**Hand-over after the visit to a warehouse operator**

They leave semi-trailers uncoupled at the docks and drive forklifts in and out of them. With a laden truck in the front, the nose can tip. They want a trailer stabilizer jack to stand under the nose. It steadies the trailer and is not meant to lift it.

**What it meets**
- Flat steel undersides, 1,050 to 1,250 mm above level concrete, leaning up to 2 degrees. The trailer is chocked.
- A contact face at least 150 mm across, so that it can be placed by eye. It must not scrub the frame as it presses up.

**What it must do**
- Hold 400 kN standing still, at any height, with no lasting bend. It must not creep down overnight.
- Press up with at least 12 kN when the user pushes with 200 N. Landing legs often leave the user's arms only 45 degrees round the jack to work in.
- Survive someone leaning on the operating handle with 1,000 N.
- Change between up and down with one gloved hand, no tools, under 40 N.
- Stop positively at both ends of its travel.

**Handling and surroundings**
- One person moves it 100 m across the yard without lifting it. 60 kg at most.
- It stands outside in rain all year. Drivers backing in at night must be able to see it.
- Their mechanic wants to take out the moving lifting parts for cleaning and greasing, with hand tools.

**Business**
- 2,000 a year. Middle of the market: price counts, but a bent jack loses the customer.
- The maker builds welded steel yard equipment. There is no money for press tools or forging dies, and assembly is by hand at a bench.

The designer's answer:

## What the trailer and the user ask

I size the load path for 445 kN, a tenth over the brief. The other cases are:

- **Leaning on the lever:** 1,000 N at 378 mm from the screw's axis is 378 N·m.
- **Rolling:** the parts add up to about 55 kg, or 270 N on each of two wheels.
- **Standing:** the load must stay inside the base at full height.

I set the closed height at 1,010 mm and the stroke at 295 mm. That covers 1,050 to 1,250 mm with room to slide the jack in.

## Holding 400 kN overnight

| Option | Sized for this job | Verdict |
|---|---|---|
| Hydraulic ram | 106 mm bore at 50 MPa | Can sink overnight unless it has a lock; seals stand in the rain |
| Telescoping tube and pin | 43 mm pin at 150 MPa in double shear | Moves in steps and cannot press up |
| 1 1/2 in Acme screw | 31.2 mm core, 582 MPa | Too little steel, and a quarter of the bending stiffness |
| 2 in Acme screw, single start | 43.9 mm core, 294 MPa | Chosen |

The 6.35 mm pitch gives a lead angle of 2.4 degrees. The friction angle is near 9 degrees at a friction of 0.15, so the screw holds itself. The price is speed: 100 mm takes about 16 turns.

The screw's narrowest loaded section is the 36.5 mm groove that retains the cap. It sees 445,000 / 1,046 = 425 MPa, which rules out S355, so the screw is 42CrMo4, quenched and tempered.

## From screw to floor

The nut is welded into the top of a 114.3 x 6.35 mm tube. Its shoulder alone would bear 445,000 / 1,397 mm² = 319 MPa. S355 bar as thick as the nut yields at about 295 MPa, so above about 410 kN the weld must help. The tube's thinnest section, bored and cut by a port, sees about 245 MPa.

A bolted bronze nut could be renewed, but it needs a flange and bolts. I accept a steel nut that is greased and stays for life.

Below are three 6 mm gussets and an 8 mm base. Separate feet would make the plate span between them; a flat base lets the column bear straight down. The nearest edge is 154 mm from the axis, so the jack tips at atan(154/1,305) = 6.7 degrees when fully raised.

## Turning the screw in 45 degrees of swing

A loose bar must be moved from hole to hole for some 40 turns. A crank with bevel gears needs two cut gears and a housing. A ratchet lever needs neither.

Eight teeth would use the whole 45 degrees before any play. Ten take 36. The pawl has two noses and rocks over a sprung 14 mm ball, so pressing the protruding nose reverses the drive.

On the back stroke an unloaded screw could wind back with the lever. A brass pad therefore presses on the thread's crests. Its spring gives about 390 N, which makes 2.9 N·m of drag, or 8 N at the hand.

## A cap that lies flat and stays still

The cap swivels and rocks 3 degrees on the screw's domed end. The R30 dome sits in an R31 hardened seat, so contact stays near the axis and little torque reaches the trailer. Four M6 screws reach into the groove and only keep the cap from lifting off.

## Stops, and getting the screw out

Going down, the screw's shoulder lands on the nut. Going up, the head of an M12 screw in the tail meets the nut's underside. A 25 mm port in the column reaches that screw. With it removed and the drag released, the lifting screw winds out upwards.

## Moving 55 kg

Two 200 mm wheels hang 7 mm clear of the floor, so they never carry the trailer. Pulling the slanted handle lands them after about 7 degrees of tilt.

## Pieces and how they are made

At 2,000 a year, laser cutting and turning need no dies. Only the yoke earns a pattern.

| Piece | Material | Process and what it asks |
|---|---|---|
| Base, gussets, brackets, handle web | S355 plate, 8 and 6 mm | Laser; holes no smaller than the plate is thick |
| Column | S355 tube | Sawn, top faced and bored to 103, ports drilled |
| Handle, lever | S355 tube, 28.6 x 3 | Sawn; handle coped, lever drilled |
| Nut | S355 | Turned, threaded, cross-drilled; thread far from the weld |
| Screw | 42CrMo4 | Turned, then square and stop seat milled; run-out for the thread |
| Ratchet wheel | 42CrMo4 | Laser, faced to 19.5 mm, square milled, hardened |
| Pawl | 42CrMo4, 20 mm | Laser, pivot finished, hardened |
| Yoke | Ductile iron | Sand-cast with draft and fillets, then bored in line |
| Pawl pin | 42CrMo4 | Turned, zinc plated |
| Cap, boss | S355 plate and tube | Laser and turned; turned and tapped |
| Thrust disc | 100Cr6 | Turned, hardened, ground |
| Spacer, drag pad | S235, brass | Turned |
| Axle | C10C | Headed rod, zinc plated |
| Springs | Spring steel | Coiled |

Bought parts are the wheels, grips, ball, clip, washer, split pin, grease fitting, reflective tape, warning label and socket screws. The socket screws and clip come in black zinc flake because of the rain.

## Building it

1. Weld column, gussets and brackets to the base, and handle and web to the column, then weld in the nut. Powder coat with the threads plugged.
2. Fit the grease fitting, wind in the greased screw, tighten the stop through its port, then fit pad, spring and drag screw.
3. Load the yoke with spring, ball, pawl, pin and clip. Add the ratchet wheel and slide the set onto the screw.
4. Add spacer, thrust disc and welded cap, then the four cap screws.
5. Fit wheels, axle, lever, grips, tape and warning label.

## Against the brief

| Target | Verdict |
|---|---|
| 1,050 to 1,250 mm | Met: 1,010 to 1,305 |
| 2 degrees of lean | Met: 3 |
| Face 150 mm, no scrubbing | Size met: 200; scrubbing to be tested |
| 400 kN, no lasting bend | To be tested: spread evenly over the cap, 400 kN is under half of the 900 kN at which the plate yields right through; over the boss, and with no sway, the sums hold as far as the column's foot; cap and base need a proof load |
| No creep overnight | Met: self-locking thread |
| 12 kN from 200 N | Met greased: (75.6 − 2.9) N·m / 5.3 mm = 13.7 kN, with 4.7 mm for the thread at a friction of 0.15 and 0.6 mm allowed for the seat. Missed dry: about 11 kN at a friction of 0.20, so a greasing interval must be set before release, or the lever made longer |
| 45 degrees of swing | Met: 36 a tooth |
| 1,000 N on the lever | Met under a trailer, within the travel: tube at most about 150 MPa, pin about 180 MPa. Against the upper stop, not shown: 378 N·m / (4.7 + 0.15 × 29) mm puts about 42 kN across the M12 screw, which yields in pure shear at about 46 kN and is bent as well. It needs a thicker screw or a second one, then a test. Standing free, the jack tips if leaned on downwards, at about 540 × 154 / (378 − 154) = 370 N. To hold 1,000 N the base would have to reach 245 mm from the axis, past the axle, and the wheels could no longer land; so the lever carries a warning not to lean on it. This stays open: the operator must say whether a warning is enough, or the base needs a fold-out foot on each of its three long sides |
| Reversal under 40 N | Estimated at 7 to 20 N, depending on the direction of the push; to be tested with gloves |
| Positive stops | Met at both ends for a 200 N push; the upper one is not shown to hold a 1,000 N lean on the lever |
| 60 kg, one person | Met: about 55 kg, on wheels |
| Rain | To be tested; the column drains through the base |
| Seen at night | To be tested: the tape goes right round the column, π × 114.3 = 359 mm, below the drag screw's port. A 200 mm tape would cover about 200 degrees, and a driver on the handle side would see none |
| Service with hand tools | Met for the screw; the nut stays welded in |
| Middle price | Not costed |

## Where it is weak

- **Cap.** Outside the boss, the plate carries 90% of an even load at a mean lever of 40 mm. At 15 mm thick it would yield right through at about 335 kN, short of 400 kN. The cap is therefore 25 mm thick and does so only at about 335 × (25/15)² × 345/355 = 900 kN, as plate over 16 mm yields at 345 MPa. Its skin yields sooner, and a load on the rim alone bends it much sooner; a proof load must show that no bend stays. The extra thickness costs 2.5 kg and 10 mm of closed height.
- **Free top.** If the trailer can sway and the load sits 3 mm off centre, I estimate that the screw yields from about 410 kN. Chocks are essential, but they don't stop sideways sway, and 410 kN is too close to 400 for an estimate. How far a chocked trailer sways must be worked out before release; the screw may have to be thicker.
- **Floor.** Through 8 mm of plate the column alone would press on the concrete at about 59 MPa. The gussets must take a share, and a proof load on a real slab has to show it.
- **Lever over handle.** Fully lowered, the lever passes about 102 mm above the handle's grip, which leaves room for a hand. A handle 90 mm longer would leave only 102 − 90 × sin 53° = 30 mm, and a hand there could be crushed. The price is a grip that sits 72 mm lower for rolling.

design.py (build123d, millimetres) builds the pieces and their assembly, and ends with product, the parts list, where each made piece names the folder of its shop programs. Its other words: bodies: what moves as one, the first standing still; joins: how the copies of a body hold; joints: a tree, each at 0 in the pose drawn; after: joints that move first; holds_by: the pair that keeps a setting, or hand, or load; flexible: thin and springy; stops: copies that meet at the end of a range; followers: pushed along until they touch; springs: their two ends; order: each copy with the way it comes from, and how far; show: about six seconds of the product at work; set: formed after fitting; in_place: wound, tied or threaded where it sits; carries: the load of its use; yearly: how many are made in a year; spec: the ratings, loads, sizes and flows of such a product; turn: leaves its place by turning; lead: screwed in along its way.

FILE: design.py
"""Wheeled ratchet screw jack that steadies a semi-trailer; drawn lowered, pawl set to raise."""
from math import acos, cos, degrees, radians, sin, sqrt, tan

from build123d import *


# Frame
BASE_T, PLATE_T = 8, 6
BASE_HALF = [(-240, 54), (103, 222), (162, 180)]
HANG_HOLE_D, HANG_HOLE_AT = 8, (-195, -28)
DRAIN_D = 10  # lets water out of the column
COLUMN_D, COLUMN_WALL, COLUMN_TOP = 114.3, 6.35, 860  # 4 1/2 x 1/4 in structural tube
GUSSET_TOE, GUSSET_TOP, GUSSET_NIB, GUSSET_ANGLE = 232, 410, 5, 60
BRACKET_Y, BRACKET_R, BRACKET_NOSE = 120, 50, (204, 108)
HANDLE_Z, HANDLE_ANGLE, HANDLE_L = 468, 53, 392  # ends 100 mm below the lowered lever, to leave room for a hand
WEB_TOP, WEB_REACH = 563, 42
TUBE_D, TUBE_WALL = 28.6, 3  # 1 1/8 in tube, the bore of a standard grip
GRIP_D, GRIP_L, GRIP_END, GRIP_TIGHT, GRIP_RING = 34, 100, 3, 0.7, 13
GRIP_VENT_D = 1
REFLECTOR_W, REFLECTOR_T, REFLECTOR_Z = 25, 0.3, 795  # right round the column, below the drag screw's port
WARNING_L, WARNING_T, WARNING_X = 70, 0.3, 247  # round the lever, between the yoke and the grip

# Wheels
AXLE_D, AXLE_X, AXLE_Z = 12.7, 212, 107  # 1/2 in axle for wheels with a 13 mm bore
AXLE_HEAD_D, AXLE_HEAD_H, AXLE_HOLE_D, AXLE_PLAY = 20, 3, 13.5, 1.5
TYRE_D, TYRE_W, RIM_D, HUB_IN, HUB_OUT, HUB_BORE = 200, 40, 124, 25, 11, 13
WASHER_D, WASHER_T, COTTER_HOLE_D, AXLE_TAIL = 24, 2.5, 3.2, 6  # ISO 7089 M12 and ISO 1234 3.2

# Thread: 2 in Acme, 4 threads an inch, class 2G, right hand
PITCH, THREAD_ANGLE, SCREW_ROOT_W, NUT_ROOT_W = 6.35, 29, 2.4, 2.25
SCREW_D, SCREW_ROOT_D, NUT_BORE, NUT_ROOT_D = 50.8, 43.9, 44.5, 51.4
STROKE = 295
NUT_L, SPIGOT_L, SPIGOT_PLAY, NUT_BODY_D, MOUTH_D = 84, 38, 0.4, 82, 52
COLUMN_BORE, COLUMN_BORE_L = 103, 42  # the column's top is faced and bored for the nut
COLLAR_H, WELD_BEVEL = 22, 1.5
NECK_D, RELIEF_L, TAIL_L = 43, 13, 24
FITTING_D, FITTING_L, FITTING_DOWN, GREASE_WAY_D = 6, 6, 9, 4

# Drag: a sprung brass pad on the thread's crests holds the unloaded screw on the back stroke, with about 3 Nm
DRAG_DOWN, DRAG_BORE, DRAG_PORT_D = 46, 14, 20
DRAG_PAD_T, DRAG_STEM_D, DRAG_STEM_L = 3, 8, 6
DRAG_SPRING_D, DRAG_WIRE, DRAG_FREE, DRAG_FITTED, DRAG_COILS = 13.5, 2.5, 20, 16, 3
DRAG_SCREW_D, DRAG_SCREW_L, DRAG_ADJUST = 16, 12, 4

# Travel stop: an ISO 4762 M12 in the screw's tail, reached through a port in the column so that the screw comes out for service
STOP_D, STOP_L, STOP_HEAD_D, STOP_HOLE_L = 12, 20, 18, 29
STOP_RELIEF_D, STOP_RELIEF_L = 14, 5.5  # clears the fillet and the thread's run-out, so that the head seats
STOP_UP, STOP_FLAT, STOP_PORT_D = 14, 19.5, 25

# Ratchet; the yoke's heights count from its middle plane
YOKE_H, CHEEK_H, PANEL_H, SLOT_H, YOKE_GAP = 56, 54, 50, 26, 2
RING_R, RING_BOSS_R, BLOCK_W, BLOCK_END, TAPER_END = 46, 42, 76, 123, 148
SLOT_END, PANEL_END, PANEL_W, DRAFT = 105.5, 98, 60, 2
PAD_R, PAD_GAP, PIN_PAD_R, PIN_PAD_GAP = 36, 21, 16, 22.5
SOCKET_D, SOCKET_END, FLANGE_D, FLANGE_T = 46, 236, 61, 17
SOCKET_BORE, SOCKET_FLOOR, LEVER_END = 29, 146, 425
LOCK_D, LOCK_L, LOCK_HOLE_D = 8, 40, 8.5  # set screw under the flange, through one wall of the lever and tight on the other
UPPER_BORE, LOWER_BORE, PIN_BORE, RUN_PLAY = 42, 58, 16, 0.2
SQUARE, SQUARE_R, SQUARE_D = 43, 6, 52  # the wheel's drive
RATCHET_R, RATCHET_ROOT_R, RATCHET_T, TEETH = 41, 36, 19.5, 10  # faced to thickness, as it runs between the cheeks
GAP_W, GAP_FLANK = 7, 15
PIN_X, PIN_HEAD_D, PIN_HEAD_H, PIN_SEAT_D, PIN_SEAT_Z = 75, 23, 3.5, 25, 24.5
CLIP_GROOVE_D, CLIP_T, PIN_PLAY, PIN_TAIL = 12, 1.3, 0.5, 4  # DIN 6799 12
CLIP_PAD_R = 14  # raised and faced with the lower ring, so the clip slides on clear of the casting
PAWL_T, PAWL_ROCK, PAWL_THROAT = 20, 12.1, -23
PAWL_WING = [(-28, 24), (-42, 32), (-29, 42.5), (-10, 32), (-6, 26)]
RIDGE_R, RIDGE_FLANK, RIDGE_W = 28, 28, 24  # the detent ridge
BALL_D, DETENT_BORE, DETENT_FLOOR = 14, 14.2, 132  # a blind hole behind the pawl
SPRING_D, SPRING_WIRE, SPRING_FREE, SPRING_COILS = 13, 1.4, 24, 6

# Cap: a plate welded on a boss of 2 1/2 in tube
HEIGHT, CAP_D, CAP_T, CAP_EDGE = 1010, 200, 25, 1.5
CAP_RINGS, CAP_RING_FIRST, CAP_RING_STEP, CAP_RING_W = 6, 8, 15, 1.2
CAP_RING_DEPTH = 0.3  # engraved as the plate is cut
BOSS_TUBE_D, BOSS_D, BOSS_H, BOSS_TURNED, BOSS_EDGE = 63.5, 61, 35, 18, 0.5
BOSS_BORE, CAP_TILT = 44, 3  # the cap rocks to lie flat under the trailer, until its bore meets the journal
SPACER_D, SPACER_H, BOSS_MOUTH_D, BOSS_MOUTH_H = 45, 13, 47, 5  # the spacer ends in the mouth of the boss
CAP_SCREWS, CAP_SCREW_D, CAP_SCREW_L, CAP_SCREW_UP, CAP_TURN = 4, 6, 25, 10, 14
KEEP_D, KEEP_W, KEEP_PLAY = 36.5, 9, 1  # the groove for the cap screws
DOME_R, SEAT_R, SEAT_DEPTH = 30, 31, 6  # the screw's domed end bears near its axis, in the thrust disc's hollow seat
THRUST_D, THRUST_T, THRUST_EDGE = 43.6, 14, 0.5
GREASE_POCKET_D, GREASE_POCKET_L = 6, 1  # blind, as the hard disc's back is in tension

# Places that follow
COLUMN_R = COLUMN_D / 2
NUT_TOP = COLUMN_TOP + COLLAR_H
SPIGOT_D = COLUMN_BORE - SPIGOT_PLAY
DRAG_Z = NUT_TOP - DRAG_DOWN
DRAG_SPRING_Y = SCREW_D / 2 + DRAG_PAD_T
DRAG_SCREW_Y = DRAG_SPRING_Y + DRAG_FITTED
YOKE_Z = NUT_TOP + YOKE_GAP + YOKE_H / 2
RATCHET_Z = YOKE_Z + (PAD_GAP - RATCHET_T) / 2
LEVER_UP = (SOCKET_BORE - TUBE_D) / 2
LOCK_X = SOCKET_END - FLANGE_T / 2
LOCK_TIP = LEVER_UP + sqrt((TUBE_D / 2 - TUBE_WALL) ** 2 - (LOCK_D / 2 - 0.6) ** 2)
PIN_GRIP = PIN_SEAT_Z + YOKE_H / 2
BOSS_Z = HEIGHT - CAP_T - BOSS_H
SCREW_Z = NUT_TOP - NUT_L - STROKE - STOP_HEAD_D / 2 - STOP_UP
THRUST_Z = BOSS_Z + BOSS_H - THRUST_T
SCREW_L = THRUST_Z + SEAT_DEPTH - SCREW_Z
DOME_H = DOME_R - sqrt(DOME_R ** 2 - ((UPPER_BORE - RUN_PLAY) / 2) ** 2)
STOP_PORT_Z = SCREW_Z + STOP_UP + PITCH / 2
JOURNAL_FOOT = NUT_TOP - SCREW_Z
THREAD_TOP = JOURNAL_FOOT - RELIEF_L
SQUARE_FOOT = RATCHET_Z - RATCHET_T / 2 - SCREW_Z
SQUARE_TOP = SQUARE_FOOT + RATCHET_T - 0.5
KEEP_Z = BOSS_Z + CAP_SCREW_UP - SCREW_Z
SCREW_GROOVE_Z = TAIL_L - PITCH
NUT_GROOVE_Z = (SCREW_Z + SCREW_GROOVE_Z + PITCH / 2 - NUT_TOP + NUT_L) % PITCH - 2 * PITCH
BALL_X = PIN_X + (RIDGE_R * cos(radians(RIDGE_FLANK)) + BALL_D / 2) / cos(radians(RIDGE_FLANK - PAWL_ROCK))
SPRING_X = BALL_X + sqrt((BALL_D / 2) ** 2 - (SPRING_D / 2 - SPRING_WIRE) ** 2)
HUB_Y = BRACKET_Y + PLATE_T + AXLE_PLAY / 2 + HUB_IN
AXLE_Y = HUB_Y + HUB_OUT + AXLE_PLAY / 2
COTTER_Y = AXLE_Y + WASHER_T + 2
AXLE_L = AXLE_Y + COTTER_Y + AXLE_TAIL
UP = (Align.CENTER, Align.CENTER, Align.MIN)
DOWN = (Align.CENTER, Align.CENTER, Align.MAX)
ALONG_X, ALONG_Y = Rot(0, 90, 0), Rot(-90, 0, 0)


def both_sides(half):
    """An outline that is symmetric about the x axis, from the corners of its +y half."""
    return [(x, -y) for x, y in half] + half[::-1]


def acme_turn(root_d, crest_d, root_w):
    """One turn of the thread's groove, starting on +x at z = 0."""
    depth = (crest_d - root_d) / 2
    depth += 0.3 if depth > 0 else -0.3
    root, half = root_d / 2, root_w / 2
    wide = half + abs(depth) * tan(radians(THREAD_ANGLE / 2))
    with BuildPart(mode=Mode.PRIVATE) as turn:
        with BuildLine():
            Helix(PITCH, PITCH, root)
        with BuildSketch(Plane.XZ):
            Polygon((root, -half), (root + depth, -wide), (root + depth, wide), (root, half), align=None)
        sweep(is_frenet=True)
    return turn.part


def drilled(d, depth):
    """A blind hole with the drill's point, from z = 0 down."""
    with BuildPart(mode=Mode.PRIVATE) as hole:
        Cylinder(d / 2, depth, align=DOWN)
        with Locations((0, 0, -depth)):
            Cone(0, d / 2, 0.3 * d, align=DOWN)
    return hole.part


def make_base():
    with BuildPart() as base:
        with BuildSketch() as plan:
            Polygon(*both_sides(BASE_HALF), align=None)
            fillet(plan.vertices(), 2)
            Circle(DRAIN_D / 2, mode=Mode.SUBTRACT)
            with Locations(HANG_HOLE_AT):
                Circle(HANG_HOLE_D / 2, mode=Mode.SUBTRACT)
        extrude(amount=BASE_T)
    return base.part


def make_column():
    with BuildPart() as column:
        with BuildSketch():
            Circle(COLUMN_R)
            Circle(COLUMN_R - COLUMN_WALL, mode=Mode.SUBTRACT)
        extrude(amount=COLUMN_TOP - BASE_T)
        with Locations((0, 0, COLUMN_TOP - BASE_T)):
            Cylinder(COLUMN_BORE / 2, COLUMN_BORE_L, align=DOWN, mode=Mode.SUBTRACT)
        for d, z in ((DRAG_PORT_D, DRAG_Z), (STOP_PORT_D, STOP_PORT_Z)):
            with Locations(Pos(0, 0, z - BASE_T) * ALONG_Y):
                Cylinder(d / 2, COLUMN_D, align=UP, mode=Mode.SUBTRACT)
    return column.part


def make_gusset():
    reach, rise = GUSSET_TOE - COLUMN_R, GUSSET_TOP - BASE_T
    with BuildPart() as gusset:
        with BuildSketch():
            Polygon((0, 0), (reach, 0), (reach, GUSSET_NIB), (GUSSET_NIB, rise), (0, rise), align=None)
        extrude(amount=PLATE_T / 2, both=True)
    return gusset.part


def make_axle_bracket():
    """Its front edge meets the rear gusset, and its foot stands on the base."""
    front = (BRACKET_Y + PLATE_T) / tan(radians(GUSSET_ANGLE)) + PLATE_T / 2 / sin(radians(GUSSET_ANGLE))
    nose, heel = Vector(BRACKET_NOSE), Vector(BASE_HALF[-1][0], BASE_T)
    top = nose + (0, BRACKET_R)
    chin = nose + (heel - nose).normalized().rotate(Axis.Z, degrees(acos(BRACKET_R / (heel - nose).length))) * BRACKET_R
    with BuildPart() as bracket:
        with BuildSketch():
            with BuildLine():
                Polyline(top, (front, top.Y), (front, BASE_T), heel, chin)
                ThreePointArc(chin, nose + (BRACKET_R, 0), top)
            make_face()
            with Locations((AXLE_X, AXLE_Z)):
                Circle(AXLE_HOLE_D / 2, mode=Mode.SUBTRACT)
        extrude(amount=PLATE_T / 2, both=True)
    return bracket.part


def make_handle():
    """Along x from the column's wall, where it is coped to the pipe."""
    with BuildPart() as handle:
        with BuildSketch(Plane.YZ.offset(-TUBE_D)):
            Circle(TUBE_D / 2)
            Circle(TUBE_D / 2 - TUBE_WALL, mode=Mode.SUBTRACT)
        extrude(amount=HANDLE_L + TUBE_D)
        with Locations(Rot(0, HANDLE_ANGLE, 0) * Pos(-COLUMN_R, 0, 0)):
            Cylinder(COLUMN_R, 4 * TUBE_D, rotation=(0, 0, 180), mode=Mode.SUBTRACT)
    return handle.part


def make_handle_web():
    foot = TUBE_D / 2 / cos(radians(HANDLE_ANGLE))
    tip = foot + WEB_REACH * tan(radians(HANDLE_ANGLE))
    with BuildPart() as web:
        with BuildSketch():
            Polygon((0, foot), (WEB_REACH, tip), (WEB_REACH, tip + 2), (0, WEB_TOP - HANDLE_Z), align=None)
        extrude(amount=PLATE_T / 2, both=True)
    return web.part


def make_nut():
    shoulder, mouth = NUT_L - COLLAR_H, (MOUTH_D - NUT_BORE) / 2
    with BuildPart() as nut:
        with BuildSketch(Plane.XZ):
            Polygon((MOUTH_D / 2, 0), (NUT_BODY_D / 2 - 1, 0), (NUT_BODY_D / 2, 1), (NUT_BODY_D / 2, shoulder - SPIGOT_L - (SPIGOT_D - NUT_BODY_D) / 2),
                    (SPIGOT_D / 2, shoulder - SPIGOT_L), (SPIGOT_D / 2, shoulder),
                    (COLUMN_R - WELD_BEVEL, shoulder), (COLUMN_R, shoulder + WELD_BEVEL), (COLUMN_R, NUT_L - 1.5),
                    (COLUMN_R - 1.5, NUT_L), (MOUTH_D / 2, NUT_L), (NUT_BORE / 2, NUT_L - mouth), (NUT_BORE / 2, mouth), align=None)
        revolve(axis=Axis.Z)
        turn = acme_turn(NUT_ROOT_D, NUT_BORE, NUT_ROOT_W)
        for k in range(int(NUT_L / PITCH) + 4):
            add(Pos(0, 0, NUT_GROOVE_Z + k * PITCH) * turn, mode=Mode.SUBTRACT, clean=False)
        with Locations(Pos(0, COLUMN_R, NUT_L - FITTING_DOWN) * ALONG_Y):
            add(drilled(FITTING_D, FITTING_L + 2), mode=Mode.SUBTRACT)
            Cylinder(GREASE_WAY_D / 2, COLUMN_R, align=DOWN, mode=Mode.SUBTRACT)
        for d, start in ((DRAG_BORE, 0), (DRAG_SCREW_D, DRAG_SCREW_Y - DRAG_ADJUST)):
            with Locations(Pos(0, start, NUT_L - DRAG_DOWN) * ALONG_Y):
                Cylinder(d / 2, COLUMN_R, align=UP, mode=Mode.SUBTRACT)
    return nut.part


def make_screw():
    """From the tail up: seat of the stop, thread, relief, the lower journal whose foot lands on the nut, square, upper journal, dome."""
    lead_in, lower_r = (SCREW_D - NECK_D) / 2, (LOWER_BORE - RUN_PLAY) / 2
    upper_r = (UPPER_BORE - RUN_PLAY) / 2
    with BuildPart() as screw:
        with BuildSketch(Plane.XZ):
            with BuildLine():
                side = Polyline((0, SCREW_L), (0, 0), (NECK_D / 2 - 1.5, 0), (NECK_D / 2, 1.5), (NECK_D / 2, TAIL_L), (SCREW_D / 2, TAIL_L + lead_in),
                                (SCREW_D / 2, THREAD_TOP - lead_in), (NECK_D / 2, THREAD_TOP), (NECK_D / 2, JOURNAL_FOOT), (lower_r, JOURNAL_FOOT),
                                (lower_r, SQUARE_FOOT - 1), (lower_r - 1, SQUARE_FOOT), (SQUARE_D / 2, SQUARE_FOOT),
                                (SQUARE_D / 2, SQUARE_TOP - 1), (SQUARE_D / 2 - 1, SQUARE_TOP), (upper_r, SQUARE_TOP), (upper_r, SCREW_L - DOME_H))
                TangentArc(side @ 0, side @ 1, tangent=(1, 0))
            make_face()
            with Locations((KEEP_D / 2, KEEP_Z)):
                Rectangle(UPPER_BORE, KEEP_W, align=(Align.MIN, Align.CENTER), mode=Mode.SUBTRACT)
        revolve(axis=Axis.Z)
        with BuildSketch(Plane.XY.offset(SQUARE_FOOT)):
            Circle(SCREW_D)
            Rectangle(SQUARE - RUN_PLAY, SQUARE - RUN_PLAY, mode=Mode.SUBTRACT)
        extrude(amount=RATCHET_T, mode=Mode.SUBTRACT)
        with Locations((0, STOP_FLAT, 0)):
            Box(NECK_D, NECK_D, TAIL_L, align=(Align.CENTER, Align.MIN, Align.MIN), mode=Mode.SUBTRACT)
        with Locations(Pos(0, STOP_FLAT, STOP_UP) * ALONG_Y):
            add(drilled(STOP_D - 1.8, STOP_HOLE_L), mode=Mode.SUBTRACT)
            add(drilled(STOP_RELIEF_D, STOP_RELIEF_L), mode=Mode.SUBTRACT)
            Cylinder(STOP_D / 2, STOP_L + 3, align=DOWN, mode=Mode.SUBTRACT)
        turn = acme_turn(SCREW_ROOT_D, SCREW_D, SCREW_ROOT_W)
        for first in (0, 1):
            add([Pos(0, 0, SCREW_GROOVE_Z + k * PITCH) * turn for k in range(first, int((THREAD_TOP - TAIL_L) / PITCH) + 2, 2)], mode=Mode.SUBTRACT, clean=False)
    return screw.part


def make_ratchet_wheel():
    wide = GAP_W / 2 + 2 * (RATCHET_R - RATCHET_ROOT_R) * tan(radians(GAP_FLANK))
    with BuildPart() as wheel:
        with BuildSketch() as plan:
            Circle(RATCHET_R)
            with PolarLocations(RATCHET_ROOT_R, TEETH):
                Polygon(*both_sides([(0, GAP_W / 2), (2 * (RATCHET_R - RATCHET_ROOT_R), wide)]), align=None, mode=Mode.SUBTRACT)
            fillet(plan.vertices(), 1)
            RectangleRounded(SQUARE, SQUARE, SQUARE_R, mode=Mode.SUBTRACT)
        extrude(amount=RATCHET_T / 2, both=True)
    return wheel.part


def make_pawl():
    """Two noses toward -x, the detent ridge toward +x, the pivot at the origin."""
    ridge_foot = (RIDGE_R - RIDGE_W / 2 * tan(radians(RIDGE_FLANK)), RIDGE_W / 2)
    with BuildPart() as pawl:
        with BuildSketch() as plan:
            with BuildLine():
                Polyline(*PAWL_WING, ridge_foot, (RIDGE_R, 0))
                mirror(about=Plane.XZ)
                ThreePointArc(PAWL_WING[0], (PAWL_THROAT, 0), (PAWL_WING[0][0], -PAWL_WING[0][1]))
            make_face()
            fillet(plan.vertices(), 1.5)
            Circle(PIN_BORE / 2, mode=Mode.SUBTRACT)
        extrude(amount=PAWL_T / 2, both=True)
    return pawl.part


def yoke_body(stock=0):
    """The yoke's outside as cast, parted at z = 0, with stock on the faces of its rings and of the clip's pad."""
    with BuildPart(mode=Mode.PRIVATE) as body:
        with BuildSketch():
            with BuildLine():
                Polyline(*both_sides([(0, RING_R), (BLOCK_END, BLOCK_W / 2), (TAPER_END, SOCKET_D / 2 + 1)]))
                ThreePointArc((0, RING_R), (-RING_R, 0), (0, -RING_R))
            make_face()
        extrude(amount=CHEEK_H / 2, taper=DRAFT)
        with BuildSketch(Plane.XZ):
            Polygon((BLOCK_END, CHEEK_H / 2), (TAPER_END, 2), (TAPER_END, CHEEK_H / 2), align=None)
        extrude(amount=BLOCK_W, both=True, mode=Mode.SUBTRACT)
        fillet(body.edges().group_by(Axis.Z)[-1], 2)
        with BuildSketch(Plane.XY.offset(CHEEK_H / 2)):
            with Locations((PANEL_END / 2, 0)):
                RectangleRounded(PANEL_END, PANEL_W, 5)
        extrude(amount=(PANEL_H - CHEEK_H) / 2, taper=20, mode=Mode.SUBTRACT)
        with BuildSketch(Plane.XZ):
            with BuildLine():
                blend = TangentArc((RING_BOSS_R + 2, PANEL_H / 2), (RING_BOSS_R - 0.4, CHEEK_H / 2), tangent=(-1, 0))
                top = YOKE_H / 2 + stock
                Polyline(blend @ 1, (RING_BOSS_R - 0.6 - 0.2 * stock, top), (0, top), (0, PANEL_H / 2), blend @ 0)
            make_face()
        revolve(axis=Axis.Z)
        mirror(about=Plane.XY)
        pad_h = (YOKE_H - PANEL_H) / 2 + stock
        with Locations((PIN_X, 0, -PANEL_H / 2)):
            Cone(CLIP_PAD_R - stock, CLIP_PAD_R - stock + pad_h, pad_h, align=DOWN)
        with BuildSketch() as socket:
            Polygon((BLOCK_END, 0), (SOCKET_END, 0), (SOCKET_END - 2, FLANGE_D / 2), (SOCKET_END - FLANGE_T + 2, FLANGE_D / 2),
                    (SOCKET_END - FLANGE_T + 1, SOCKET_D / 2), (BLOCK_END, SOCKET_D / 2), align=None)
            fillet(socket.vertices().group_by(Axis.Y)[-1], 4)
            fillet(socket.vertices().filter_by_position(Axis.Y, SOCKET_D / 2, SOCKET_D / 2).sort_by(Axis.X)[-1], 3)
        revolve(axis=Axis.X)
        with BuildSketch(Plane.YZ.offset(TAPER_END - 5)):  # the rib along the parting
            SlotOverall(SOCKET_D + 3, 5)
        extrude(amount=SOCKET_END - FLANGE_T / 2 - TAPER_END + 5)
    return body.part

def fork_core(stock=0, beyond=5):
    """The room between the cheeks, less the pads that guide wheel and pawl."""
    with BuildPart(mode=Mode.PRIVATE) as core:
        with BuildSketch(), Locations((SLOT_END, 0)):
            Rectangle(SLOT_END + RING_R + beyond, 2 * (RING_R + beyond), align=(Align.MAX, Align.CENTER))
        extrude(amount=SLOT_H / 2, taper=DRAFT)
        fillet(core.edges().group_by(Axis.Z)[-1].sort_by(Axis.X)[-1], 3)
        for x, r, gap in ((0, PAD_R, PAD_GAP - 2 * stock), (PIN_X, PIN_PAD_R, PIN_PAD_GAP)):
            with Locations((x, 0, SLOT_H / 2)):
                Cone(r - (SLOT_H - gap) / 2, r, (SLOT_H - gap) / 2, align=DOWN, mode=Mode.SUBTRACT)
        mirror(about=Plane.XY)
    return core.part

def make_yoke():
    with BuildPart() as yoke:
        add(yoke_body())
        add(fork_core(), mode=Mode.SUBTRACT)
        Cylinder(UPPER_BORE / 2, YOKE_H, align=UP, mode=Mode.SUBTRACT)
        Cylinder(LOWER_BORE / 2, YOKE_H, align=DOWN, mode=Mode.SUBTRACT)
        with Locations((PIN_X, 0)):
            Hole(PIN_BORE / 2)
        with Locations((PIN_X, 0, PIN_SEAT_Z)):
            Cylinder(PIN_SEAT_D / 2, 5, align=UP, mode=Mode.SUBTRACT)
        with Locations(Plane.YZ.offset(SOCKET_FLOOR)):
            Cylinder(SOCKET_BORE / 2, SOCKET_END, align=UP, mode=Mode.SUBTRACT)
        with Locations(Rot(0, -90, 0)):
            add(drilled(DETENT_BORE, DETENT_FLOOR), mode=Mode.SUBTRACT)
        with Locations((LOCK_X, 0)):
            Cylinder(LOCK_D / 2, FLANGE_D, align=DOWN, mode=Mode.SUBTRACT)
    return yoke.part


def make_pawl_pin():
    """The head's underside is at z = 0."""
    r, groove = (PIN_BORE - RUN_PLAY) / 2, -PIN_GRIP - PIN_PLAY
    with BuildPart() as pin:
        with BuildSketch(Plane.XZ):
            with BuildLine():
                Polyline((0, PIN_HEAD_H), (0, groove - PIN_TAIL), (r - 0.5, groove - PIN_TAIL), (r, groove - PIN_TAIL + 0.5), (r, 0), (PIN_HEAD_D / 2, 0), (PIN_HEAD_D / 2, 1))
                TangentArc((0, PIN_HEAD_H), (PIN_HEAD_D / 2, 1), tangent=(1, 0))
            make_face()
            with Locations((CLIP_GROOVE_D / 2, groove)):
                Rectangle(r, CLIP_T + 0.05, align=(Align.MIN, Align.MAX), mode=Mode.SUBTRACT)
        revolve(axis=Axis.Z)
    return pin.part


def sleeve(outer, bore, length, edge=0):
    with BuildPart(mode=Mode.PRIVATE) as part:
        Cylinder(outer / 2, length, align=UP)
        if bore:
            Hole(bore / 2)
        if edge:
            chamfer(part.edges().filter_by(GeomType.CIRCLE), edge)
    return part.part


def make_detent_spring():
    return sleeve(SPRING_D, SPRING_D - 2 * SPRING_WIRE, DETENT_FLOOR - SPRING_X)


def make_drag_spring():
    return sleeve(DRAG_SPRING_D, DRAG_SPRING_D - 2 * DRAG_WIRE, DRAG_FITTED)


def make_drag_pad():
    """It rubs at z = 0; its stem sits in the spring."""
    with BuildPart() as pad:
        Cylinder((DRAG_BORE - RUN_PLAY) / 2, DRAG_PAD_T, align=UP)
        chamfer(pad.edges().sort_by(Axis.Z)[0], 0.5)
        Cylinder(DRAG_STEM_D / 2, DRAG_PAD_T + DRAG_STEM_L, align=UP)
    return pad.part


def make_lever():
    with BuildPart() as lever:
        add(sleeve(TUBE_D, TUBE_D - 2 * TUBE_WALL, LEVER_END - SOCKET_FLOOR))
        with Locations(Pos(0, 0, LOCK_X - SOCKET_FLOOR) * ALONG_X):
            Cylinder(LOCK_HOLE_D / 2, TUBE_D, align=UP, mode=Mode.SUBTRACT)
    return lever.part


def make_spacer():
    return sleeve(SPACER_D, UPPER_BORE, SPACER_H)


def make_thrust_disc():
    """The seat opens toward -z; the pocket in its middle holds grease."""
    with BuildPart() as disc:
        add(sleeve(THRUST_D, 0, THRUST_T, THRUST_EDGE))
        with Locations((0, 0, SEAT_DEPTH - SEAT_R)):
            Sphere(SEAT_R, mode=Mode.SUBTRACT)
        Cylinder(GREASE_POCKET_D / 2, SEAT_DEPTH + GREASE_POCKET_L, align=UP, mode=Mode.SUBTRACT)
    return disc.part


def make_cap():
    with BuildPart() as cap:
        with BuildSketch(Plane.XZ) as section:
            Rectangle(CAP_D / 2, CAP_T, align=Align.MIN)
            chamfer(section.vertices().group_by(Axis.X)[-1], CAP_EDGE)
            with Locations(*((CAP_RING_FIRST + k * CAP_RING_STEP, CAP_T) for k in range(CAP_RINGS))):
                Rectangle(CAP_RING_W, 2 * CAP_RING_DEPTH, mode=Mode.SUBTRACT)
        revolve(axis=Axis.Z)
    return cap.part


def make_cap_boss():
    """Its mouth is at z = 0."""
    with BuildPart() as boss:
        with BuildSketch(Plane.XZ) as section:
            Polygon((BOSS_MOUTH_D / 2, 0), (BOSS_D / 2, 0), (BOSS_D / 2, BOSS_TURNED), (BOSS_TUBE_D / 2, BOSS_TURNED + (BOSS_TUBE_D - BOSS_D) / 2),
                    (BOSS_TUBE_D / 2, BOSS_H), (BOSS_BORE / 2, BOSS_H), (BOSS_BORE / 2, BOSS_MOUTH_H), (BOSS_MOUTH_D / 2, BOSS_MOUTH_H), align=None)
            chamfer(section.vertices().group_by(Axis.Y)[0], BOSS_EDGE)
        revolve(axis=Axis.Z)
        with Locations((0, 0, CAP_SCREW_UP)), PolarLocations(BOSS_D / 2, CAP_SCREWS):
            Cylinder(CAP_SCREW_D / 2, BOSS_D / 2, rotation=(0, 90, 0), mode=Mode.SUBTRACT)
    return boss.part


def make_axle():
    """The head's underside is at z = 0."""
    with BuildPart() as axle:
        Cylinder(AXLE_D / 2, AXLE_L, align=UP)
        chamfer(axle.edges().sort_by(Axis.Z)[-1], 0.3)
        Cylinder(AXLE_HEAD_D / 2, AXLE_HEAD_H, align=DOWN)
        with Locations((0, 0, AXLE_L - AXLE_TAIL)):
            Cylinder(COTTER_HOLE_D / 2, AXLE_HEAD_D, rotation=(0, 90, 0), mode=Mode.SUBTRACT)
    return axle.part


# Bought parts, to their outside sizes
def make_wheel_hub():
    rim, side = RIM_D / 2, TYRE_W / 2
    dish = [(16, 9), (17, 7), (42, 4), (48, 6), (54, side - 4), (57, side - 1), (rim, side - 1)]
    with BuildPart() as hub:
        with BuildSketch(Plane.XZ) as section:
            Polygon((HUB_BORE / 2, -HUB_IN), (16, -HUB_IN), *both_sides(dish), (13, 9), (13, HUB_OUT), (HUB_BORE / 2, HUB_OUT), align=None)
            fillet(section.vertices().filter_by_position(Axis.X, 40, 58), 4)
        revolve(axis=Axis.Z)
    return hub.part


def make_wheel_tyre():
    rim, tread, side = RIM_D / 2, TYRE_D / 2, TYRE_W / 2
    with BuildPart() as tyre:
        with BuildSketch(Plane.XZ) as section:
            Polygon(*both_sides([(rim, side - 1), (rim + 16, side + 1), (tread, side - 3)]), align=None)
            fillet(section.vertices().filter_by_position(Axis.X, rim + 1, tread - 1), 30)
            fillet(section.vertices().group_by(Axis.X)[-1], 4)
            with Locations((tread, 0)), GridLocations(0, 4, 1, 6):
                Rectangle(2, 1, mode=Mode.SUBTRACT)
        revolve(axis=Axis.Z)
    return tyre.part


def make_grip():
    """The tube's end seats at z = 0; the mouth is toward -z."""
    r, bore, mouth = GRIP_D / 2, (TUBE_D - GRIP_TIGHT) / 2, GRIP_END - GRIP_L
    rings = (mouth + GRIP_RING, GRIP_END - GRIP_RING)
    with BuildPart() as grip:
        with BuildSketch(Plane.XZ) as section:
            with BuildLine():
                Polyline((r, rings[0]), (r, mouth + 0.2), (bore, mouth), (bore, 0), (0, 0), (0, GRIP_END), (r, GRIP_END - 0.6), (r, rings[1]))
                ThreePointArc((r, rings[0]), (r + 0.6, sum(rings) / 2), (r, rings[1]))
            make_face()
            fillet(section.vertices().filter_by(lambda v: v.X > bore + 1 and not rings[0] - 1 < v.Y < rings[1] + 1), 1.5)
            with Locations(*((r - 0.4, z) for z in rings)):
                Circle(1.5)
        revolve(axis=Axis.Z)
        Hole(GRIP_VENT_D / 2)
    return grip.part


def make_reflector():
    return sleeve(COLUMN_D + 2 * REFLECTOR_T, COLUMN_D, REFLECTOR_W)


def make_warning_label():
    return sleeve(TUBE_D + 2 * WARNING_T, TUBE_D, WARNING_L)


def make_grease_fitting():
    with BuildPart() as fitting:
        Cylinder(FITTING_D / 2 + 0.03, FITTING_L, align=DOWN)  # over the serrations
        Cone(1, 2.2, 1.2, align=DOWN, mode=Mode.SUBTRACT)
    return fitting.part


def socket_screw(d, length, key, head_d=0, head_h=0):
    with BuildPart(mode=Mode.PRIVATE) as screw:
        Cylinder(d / 2, length, align=DOWN)
        chamfer(screw.edges().sort_by(Axis.Z)[0], 0.6)
        if head_d:
            Cylinder(head_d / 2, head_h, align=UP)
            chamfer(screw.edges().sort_by(Axis.Z)[-1], 0.5)
        with BuildSketch(Plane.XY.offset(head_h)):
            RegularPolygon(key / 2, 6, major_radius=False)
        extrude(amount=-0.7 * key, mode=Mode.SUBTRACT)
    return screw.part


def make_cap_screw():
    return socket_screw(CAP_SCREW_D, CAP_SCREW_L, 5, 10, 6)


def make_stop_screw():
    return socket_screw(STOP_D, STOP_L, 10, STOP_HEAD_D, STOP_D)


def make_drag_screw():
    return socket_screw(DRAG_SCREW_D, DRAG_SCREW_L, 8)


def make_lever_screw():
    return socket_screw(LOCK_D, LOCK_L, 4)


def make_detent_ball():
    with BuildPart() as ball:
        Sphere(BALL_D / 2)
    return ball.part


def make_pin_clip():
    with BuildPart() as clip:
        add(sleeve(23, CLIP_GROOVE_D, CLIP_T))
        Box(23, 10.4, 4, align=(Align.MIN, Align.CENTER, Align.CENTER), mode=Mode.SUBTRACT)
    return clip.part


def make_washer():
    return sleeve(WASHER_D, HUB_BORE, WASHER_T)


def make_split_pin():
    """Its middle is on the axle's axis, the eye toward +z, the legs bent apart."""
    r = AXLE_D / 2
    with BuildPart() as pin:
        Cylinder(1.4, AXLE_D + 3)
        with Locations((0, 0, r + 3.3)):
            Torus(1.9, 1, rotation=(90, 0, 0))
        with Locations(*(Pos(0, 0, -r - 1) * Rot(0, lean, 0) for lean in (-60, 60))):
            Cylinder(0.9, 11, align=DOWN)
    return pin.part


if __name__ == "__main__":
    on_screw = Pos(0, 0, SCREW_Z)
    on_yoke = Pos(0, 0, YOKE_Z)
    on_handle = Pos(COLUMN_R, 0, HANDLE_Z) * Rot(0, -HANDLE_ANGLE, 0)
    on_boss = Pos(0, 0, BOSS_Z) * Rot(0, 0, CAP_TURN)
    on_axle = Pos(AXLE_X, 0, AXLE_Z) * ALONG_Y
    upright = Rot(90, 0, 0)
    gusset, bracket, grip, cap_screw = make_gusset(), make_axle_bracket(), make_grip(), make_cap_screw()
    hub, tyre = make_wheel_hub(), make_wheel_tyre()
    assembly = Compound(children=[
        Pos(0, 0, 0) * make_base(),  # Base-1
        Pos(0, 0, BASE_T) * make_column(),  # Column-1
        *[Rot(0, 0, a) * Pos(COLUMN_R, 0, BASE_T) * upright * gusset for a in (-GUSSET_ANGLE, GUSSET_ANGLE, 180)],  # Gusset
        *[Pos(0, side * (BRACKET_Y + PLATE_T / 2), 0) * upright * bracket for side in (-1, 1)],  # Axle bracket
        on_handle * make_handle(),  # Handle-1
        Pos(COLUMN_R, 0, HANDLE_Z) * upright * make_handle_web(),  # Handle web-1
        Pos(0, 0, NUT_TOP - NUT_L) * make_nut(),  # Nut-1
        Pos(0, COLUMN_R - 0.2, NUT_TOP - FITTING_DOWN) * ALONG_Y * make_grease_fitting(),  # Grease fitting-1
        Pos(0, SCREW_D / 2, DRAG_Z) * ALONG_Y * make_drag_pad(),  # Drag pad-1
        Pos(0, DRAG_SPRING_Y, DRAG_Z) * ALONG_Y * make_drag_spring(),  # Drag spring-1
        Pos(0, DRAG_SCREW_Y + DRAG_SCREW_L, DRAG_Z) * ALONG_Y * make_drag_screw(),  # Drag screw-1
        Pos(0, 0, REFLECTOR_Z) * make_reflector(),  # Reflector-1
        on_screw * make_screw(),  # Screw-1
        on_screw * Pos(0, STOP_FLAT, STOP_UP) * ALONG_Y * make_stop_screw(),  # Stop screw-1
        Pos(0, 0, RATCHET_Z) * make_ratchet_wheel(),  # Ratchet wheel-1
        on_yoke * make_yoke(),  # Yoke-1
        on_yoke * Pos(PIN_X, 0, 0) * Rot(0, 0, PAWL_ROCK) * make_pawl(),  # Pawl-1
        on_yoke * Pos(PIN_X, 0, PIN_SEAT_Z) * make_pawl_pin(),  # Pawl pin-1
        on_yoke * Pos(PIN_X, 0, -YOKE_H / 2 - PIN_PLAY - CLIP_T) * Rot(0, 0, 90) * make_pin_clip(),  # Pin clip-1
        on_yoke * Pos(BALL_X, 0, 0) * make_detent_ball(),  # Detent ball-1
        on_yoke * Pos(SPRING_X, 0, 0) * ALONG_X * make_detent_spring(),  # Detent spring-1
        on_yoke * Pos(SOCKET_FLOOR, 0, LEVER_UP) * ALONG_X * make_lever(),  # Lever-1
        on_yoke * Pos(LOCK_X, 0, LOCK_TIP - LOCK_L) * Rot(180, 0, 0) * make_lever_screw(),  # Lever screw-1
        on_yoke * Pos(WARNING_X, 0, LEVER_UP) * ALONG_X * make_warning_label(),  # Warning label-1
        on_yoke * Pos(LEVER_END, 0, LEVER_UP) * ALONG_X * grip,  # Grip-1
        on_handle * Pos(HANDLE_L, 0, 0) * ALONG_X * grip,  # Grip-2
        on_yoke * Pos(0, 0, YOKE_H / 2) * make_spacer(),  # Spacer-1
        Pos(0, 0, THRUST_Z) * make_thrust_disc(),  # Thrust disc-1
        on_boss * make_cap_boss(),  # Cap boss-1
        on_boss * Pos(0, 0, BOSS_H) * make_cap(),  # Cap-1
        *[on_boss * Pos(0, 0, CAP_SCREW_UP) * at * ALONG_X * cap_screw for at in PolarLocations(KEEP_D / 2 + KEEP_PLAY + CAP_SCREW_L, CAP_SCREWS)],  # Cap screw
        on_axle * Pos(0, 0, -AXLE_Y) * Rot(0, 0, 90) * make_axle(),  # Axle-1
        *[on_axle * Rot(flip, 0, 0) * Pos(0, 0, HUB_Y) * hub for flip in (180, 0)],  # Wheel hub
        *[on_axle * Rot(flip, 0, 0) * Pos(0, 0, HUB_Y) * tyre for flip in (180, 0)],  # Wheel tyre
        on_axle * Pos(0, 0, AXLE_Y) * make_washer(),  # Washer-1
        Pos(AXLE_X, COTTER_Y, AXLE_Z) * make_split_pin(),  # Split pin-1
    ])

YELLOW = "#e8b400 paint"
FLAKE = "black zinc flake steel"  # ISO 10683, 6 microns, within the play of a 6g thread: the jack stands in the rain
WHEEL = "semi-pneumatic wheel 200 x 40, pressed steel hub with ball bearings, bore 13"
TURNS, TOOTH = STROKE / PITCH, 360 / TEETH
X, Y, Z = [1, 0, 0], [0, 1, 0], [0, 0, 1]
ALONG_HANDLE = [cos(radians(HANDLE_ANGLE)), 0, sin(radians(HANDLE_ANGLE))]


def radial(angle):
    return [cos(radians(angle)), sin(radians(angle)), 0]


def made(folder, material, finish=YELLOW):
    return {"folder": folder, "material": material, "finish": finish}


def put(copy, way, travel):
    return {"put": copy if isinstance(copy, list) else [copy], "from": way, "travel": travel}


def stroke(k):
    """The lever drives the screw on by a tooth and swings back; the pawl rides over the tooth and drops in."""
    return [{"move": {"lift": k * TOOTH}, "seconds": 0.35},
            {"move": {"ratchet": (1 - k) * TOOTH - 10, "pawl": -6.2}, "seconds": 0.1, "steady": True},
            {"move": {"ratchet": -k * TOOTH}, "seconds": 0.2, "steady": True},
            {"move": {"pawl": 0}, "seconds": 0.05}]


product = {
    "name": "Trailer stabilizing jack",
    "yearly": 2000,
    "pieces": {
        "Base": made("base", "structural steel S355"),
        "Column": made("column", "structural steel S355"),
        "Gusset": made("gusset", "structural steel S355"),
        "Axle bracket": made("axle_bracket", "structural steel S355"),
        "Handle": made("handle", "structural steel S355"),
        "Handle web": made("handle_web", "structural steel S355"),
        "Nut": made("nut", "structural steel S355"),
        "Screw": made("screw", "alloy steel 42CrMo4", "oiled steel"),
        "Ratchet wheel": made("ratchet_wheel", "alloy steel 42CrMo4"),
        "Yoke": made("yoke", "ductile iron"),
        "Pawl": made("pawl", "alloy steel 42CrMo4"),
        "Pawl pin": made("pawl_pin", "alloy steel 42CrMo4", "zinc steel"),
        "Detent spring": made("detent_spring", "spring steel", "oiled steel"),
        "Lever": made("lever", "structural steel S355"),
        "Drag pad": made("drag_pad", "brass C360", "brass"),
        "Drag spring": made("drag_spring", "spring steel", "oiled steel"),
        "Spacer": made("spacer", "mild steel S235", "zinc steel"),
        "Thrust disc": made("thrust_disc", "bearing steel 100Cr6", "oiled steel"),
        "Cap": made("cap", "structural steel S355"),
        "Cap boss": made("cap_boss", "structural steel S355"),
        "Axle": made("axle", "cold-heading steel C10C", "zinc steel"),
        "Cap screw": {"bought": "ISO4762 M6x25", "finish": FLAKE},
        "Stop screw": {"bought": "ISO4762 M12x20", "finish": FLAKE},
        "Drag screw": {"bought": "ISO4026 M16x12", "finish": FLAKE},
        "Lever screw": {"bought": "ISO4026 M8x40", "finish": FLAKE},
        "Detent ball": {"bought": "BALL 14"},
        "Pin clip": {"bought": "DIN6799 12", "finish": FLAKE},
        "Washer": {"bought": "ISO7089 M12"},
        "Grip": {"bought": "push-on handle grip, white, closed end, for 1 1/8 in tube, 100 long", "material": "TPE", "finish": "white plastic", "grams": 42},
        "Split pin": {"bought": "opened split pin ISO1234 3.2 x 25, zinc-plated steel", "material": "mild steel", "finish": "zinc steel", "grams": 1.5, "set": True},
        "Grease fitting": {"bought": "flush grease fitting, drive type, 6 mm serrated shank", "material": "mild steel", "finish": "zinc steel", "grams": 1},
        "Reflector": {"bought": "self-adhesive reflective tape 25 x 359, red", "material": "PVC", "finish": "#d8101c plastic", "grams": 4, "flexible": True},
        "Warning label": {"bought": "self-adhesive outdoor label 70 x 90, black on white: DO NOT LEAN ON THIS LEVER, THE JACK CAN TIP", "material": "PVC", "finish": "white plastic", "grams": 2.5, "flexible": True},
        "Wheel hub": {"bought": WHEEL, "material": "steel", "finish": "zinc steel", "grams": 450},
        "Wheel tyre": {"bought": WHEEL, "material": "rubber", "finish": "black rubber", "grams": 700},
    },
    "bodies": {
        "frame": ["Base-1"],
        "screw": ["Screw-1", "Stop screw-1", "Ratchet wheel-1"],
        "yoke": ["Yoke-1", "Pawl pin-1", "Pin clip-1", "Detent spring-1", "Lever-1", "Lever screw-1", "Grip-1", "Warning label-1", "Spacer-1"],  # the spacer only lies on the yoke
        "pawl": ["Pawl-1"],
        "ball": ["Detent ball-1"],
        "cap": ["Cap-1", "Cap boss-1", "Thrust disc-1", *(f"Cap screw-{k + 1}" for k in range(CAP_SCREWS))],  # the thrust disc is free to turn
        "near wheel": ["Wheel hub-1", "Wheel tyre-1"],
        "far wheel": ["Wheel hub-2", "Wheel tyre-2"],
    },
    "joins": [  # MIG welds: the frame is tacked whole and then filleted; the nut is welded in its bevel
        ["Column-1", "Base-1", "weld"],
        *([f"Gusset-{k}", to, "weld"] for k in (1, 2, 3) for to in ("Base-1", "Column-1")),
        *([f"Axle bracket-{k}", to, "weld"] for k in (1, 2) for to in ("Base-1", f"Gusset-{k}")),
        ["Handle-1", "Column-1", "weld"], ["Handle web-1", "Column-1", "weld"], ["Handle web-1", "Handle-1", "weld"],
        ["Nut-1", "Column-1", "weld"], ["Cap boss-1", "Cap-1", "weld"],
        ["Grease fitting-1", "Nut-1", "press"],
        ["Grip-1", "Lever-1", "press"], ["Grip-2", "Handle-1", "press"],
        ["Reflector-1", "Column-1", "glue"], ["Warning label-1", "Lever-1", "glue"],
        ["Drag screw-1", "Nut-1", "glue"], ["Lever screw-1", "Yoke-1", "glue"],  # threads with a removable locker
        *([f"Cap screw-{k + 1}", "Cap boss-1", "glue"] for k in range(CAP_SCREWS)),  # set clear of the groove's floor with a removable locker
    ],

    "joints": [
        {"name": "lift", "type": "screw", "on": "frame", "moves": "screw", "at": [0, 0, NUT_TOP], "axis": Z, "pitch": PITCH, "range": [0, 360 * TURNS], "holds_by": ["Drag pad-1", "Screw-1"]},
        # In use the pawl is never held lifted: it locks yoke to wheel one way and rides over the teeth the other way
        {"name": "ratchet", "type": "hinge", "on": "screw", "moves": "yoke", "at": [0, 0, YOKE_Z], "axis": Z, "holds_by": "hand", "after": {"pawl": -PAWL_ROCK}},
        {"name": "pawl", "type": "hinge", "on": "yoke", "moves": "pawl", "at": [PIN_X, 0, YOKE_Z], "axis": Z, "range": [-2 * PAWL_ROCK, 0], "holds_by": ["Detent ball-1", "Pawl-1"]},
        {"name": "detent", "type": "slide", "on": "yoke", "moves": "ball", "at": [BALL_X, 0, YOKE_Z], "axis": X, "range": [0, 2]},
        {"name": "swivel", "type": "ball", "on": "screw", "moves": "cap", "at": [0, 0, SCREW_Z + SCREW_L - DOME_R], "axis": Z,
         "range": {"tilt": [-CAP_TILT, CAP_TILT], "lean": [-CAP_TILT, CAP_TILT], "turn": [-180, 180]}},
        {"name": "near wheel", "type": "hinge", "on": "frame", "moves": "near wheel", "at": [AXLE_X, -HUB_Y, AXLE_Z], "axis": Y},
        {"name": "far wheel", "type": "hinge", "on": "frame", "moves": "far wheel", "at": [AXLE_X, HUB_Y, AXLE_Z], "axis": Y},
    ],
    "stops": [
        {"joint": "lift", "at": 0, "between": ["Screw-1", "Nut-1"]},
        {"joint": "lift", "at": 360 * TURNS, "between": ["Stop screw-1", "Nut-1"]},
        *({"joint": "pawl", "at": at, "between": ["Pawl-1", "Ratchet wheel-1"]} for at in (0, -2 * PAWL_ROCK)),
    ],

    "followers": [{"joint": "detent", "between": ["Detent ball-1", "Pawl-1"], "toward": -1}],
    "springs": [
        {"copy": "Detent spring-1", "from": ["ball", [SPRING_X, 0, YOKE_Z]], "to": ["yoke", [DETENT_FLOOR, 0, YOKE_Z]]},
        {"copy": "Drag spring-1", "from": ["frame", [0, DRAG_SPRING_Y, DRAG_Z]], "to": ["frame", [0, DRAG_SCREW_Y, DRAG_Z]]},
    ],
    "order": [
        {"put": ["Base-1"]},
        put("Column-1", Z, 20),
        put(["Gusset-1", "Gusset-2", "Gusset-3"], Z, COLUMN_TOP),
        put(["Axle bracket-1", "Axle bracket-2"], X, 120),
        put("Handle-1", X, 30),
        put("Handle web-1", Y, 80),
        put("Nut-1", Z, NUT_L),
        # The welded frame is powder coated here, with the nut's threads plugged; the screw goes in greased.
        put("Grease fitting-1", Y, 10),
        {**put("Screw-1", Z, NUT_TOP - SCREW_Z + 5), "lead": PITCH, "at": [0, 0, NUT_TOP]},
        put("Stop screw-1", Y, 60),  # class 10.9, tightened to 110 Nm
        put("Drag pad-1", Y, 40),
        put("Drag spring-1", Y, 40),
        put("Drag screw-1", Y, 20),  # two turns in from where it meets the spring
        {"group": "ratchet", "steps": [
            {"put": ["Yoke-1"]},
            put("Detent spring-1", [-1, 0, 0], 190),
            put("Detent ball-1", [-1, 0, 0], 170),
            put("Pawl-1", [-1, 0, 0], 160),
            put("Pawl pin-1", Z, 65),
            {"put": ["Pin clip-1"], "path": [[0, -16, 0], [0, 0, -15]]},
            put("Ratchet wheel-1", [-1, 0, 0], 90),
        ]},
        put("@ratchet", Z, 110),
        put("Spacer-1", Z, 50),
        put("Thrust disc-1", Z, 20),
        {"group": "cap", "steps": [{"put": ["Cap-1"]}, put("Cap boss-1", [0, 0, -1], 10)]},
        put("@cap", Z, 45),
        *(put(f"Cap screw-{k + 1}", radial(CAP_TURN + k * 360 / CAP_SCREWS), 20) for k in range(CAP_SCREWS)),
        put(["Wheel hub-1", "Wheel tyre-1"], X, 160),
        put(["Wheel hub-2", "Wheel tyre-2"], X, 160),
        put("Axle-1", [0, -1, 0], AXLE_L + 5),
        put("Washer-1", Y, 20),
        put("Split pin-1", Z, 25),
        put("Lever-1", X, 100),
        put("Lever screw-1", [0, 0, -1], LOCK_L + 5),
        put("Grip-1", X, GRIP_L),
        put("Grip-2", ALONG_HANDLE, GRIP_L),
        {"put": ["Reflector-1"], "in_place": "wound"},  # peeled and wrapped round
        {"put": ["Warning label-1"], "in_place": "wound"},
    ],
    "show": [
        *stroke(1), *stroke(2), *stroke(3),
        {"move": {"lift": 3 * TOOTH + 24 * 360}, "seconds": 2.5},
        {"move": {"pawl": -2 * PAWL_ROCK}, "seconds": 0.4},
        {"move": {"lift": 3 * TOOTH}, "seconds": 1.6},
    ],
    "carries": [{"on": ["Cap-1"], "newtons": 445000}],  # static, at any height, on level concrete; the stiff underside of a chocked trailer bears over the boss
    "spec": {
        "size": [None, None, HEIGHT], "grams": 55300,
        "work": [{"drive": "lift", "by": "arm", "out": "lift", "travel": STROKE, "newtons": 13300}],  # the arm turns the screw by lever and ratchet
        "flows": [{"of": "grease", "bore": 3, "in": [0, COLUMN_R - FITTING_L - 2, NUT_TOP - FITTING_DOWN], "out": [0, NUT_ROOT_D / 2 + 1, NUT_TOP - FITTING_DOWN]}],  # from behind the fitting to the thread
    },
}
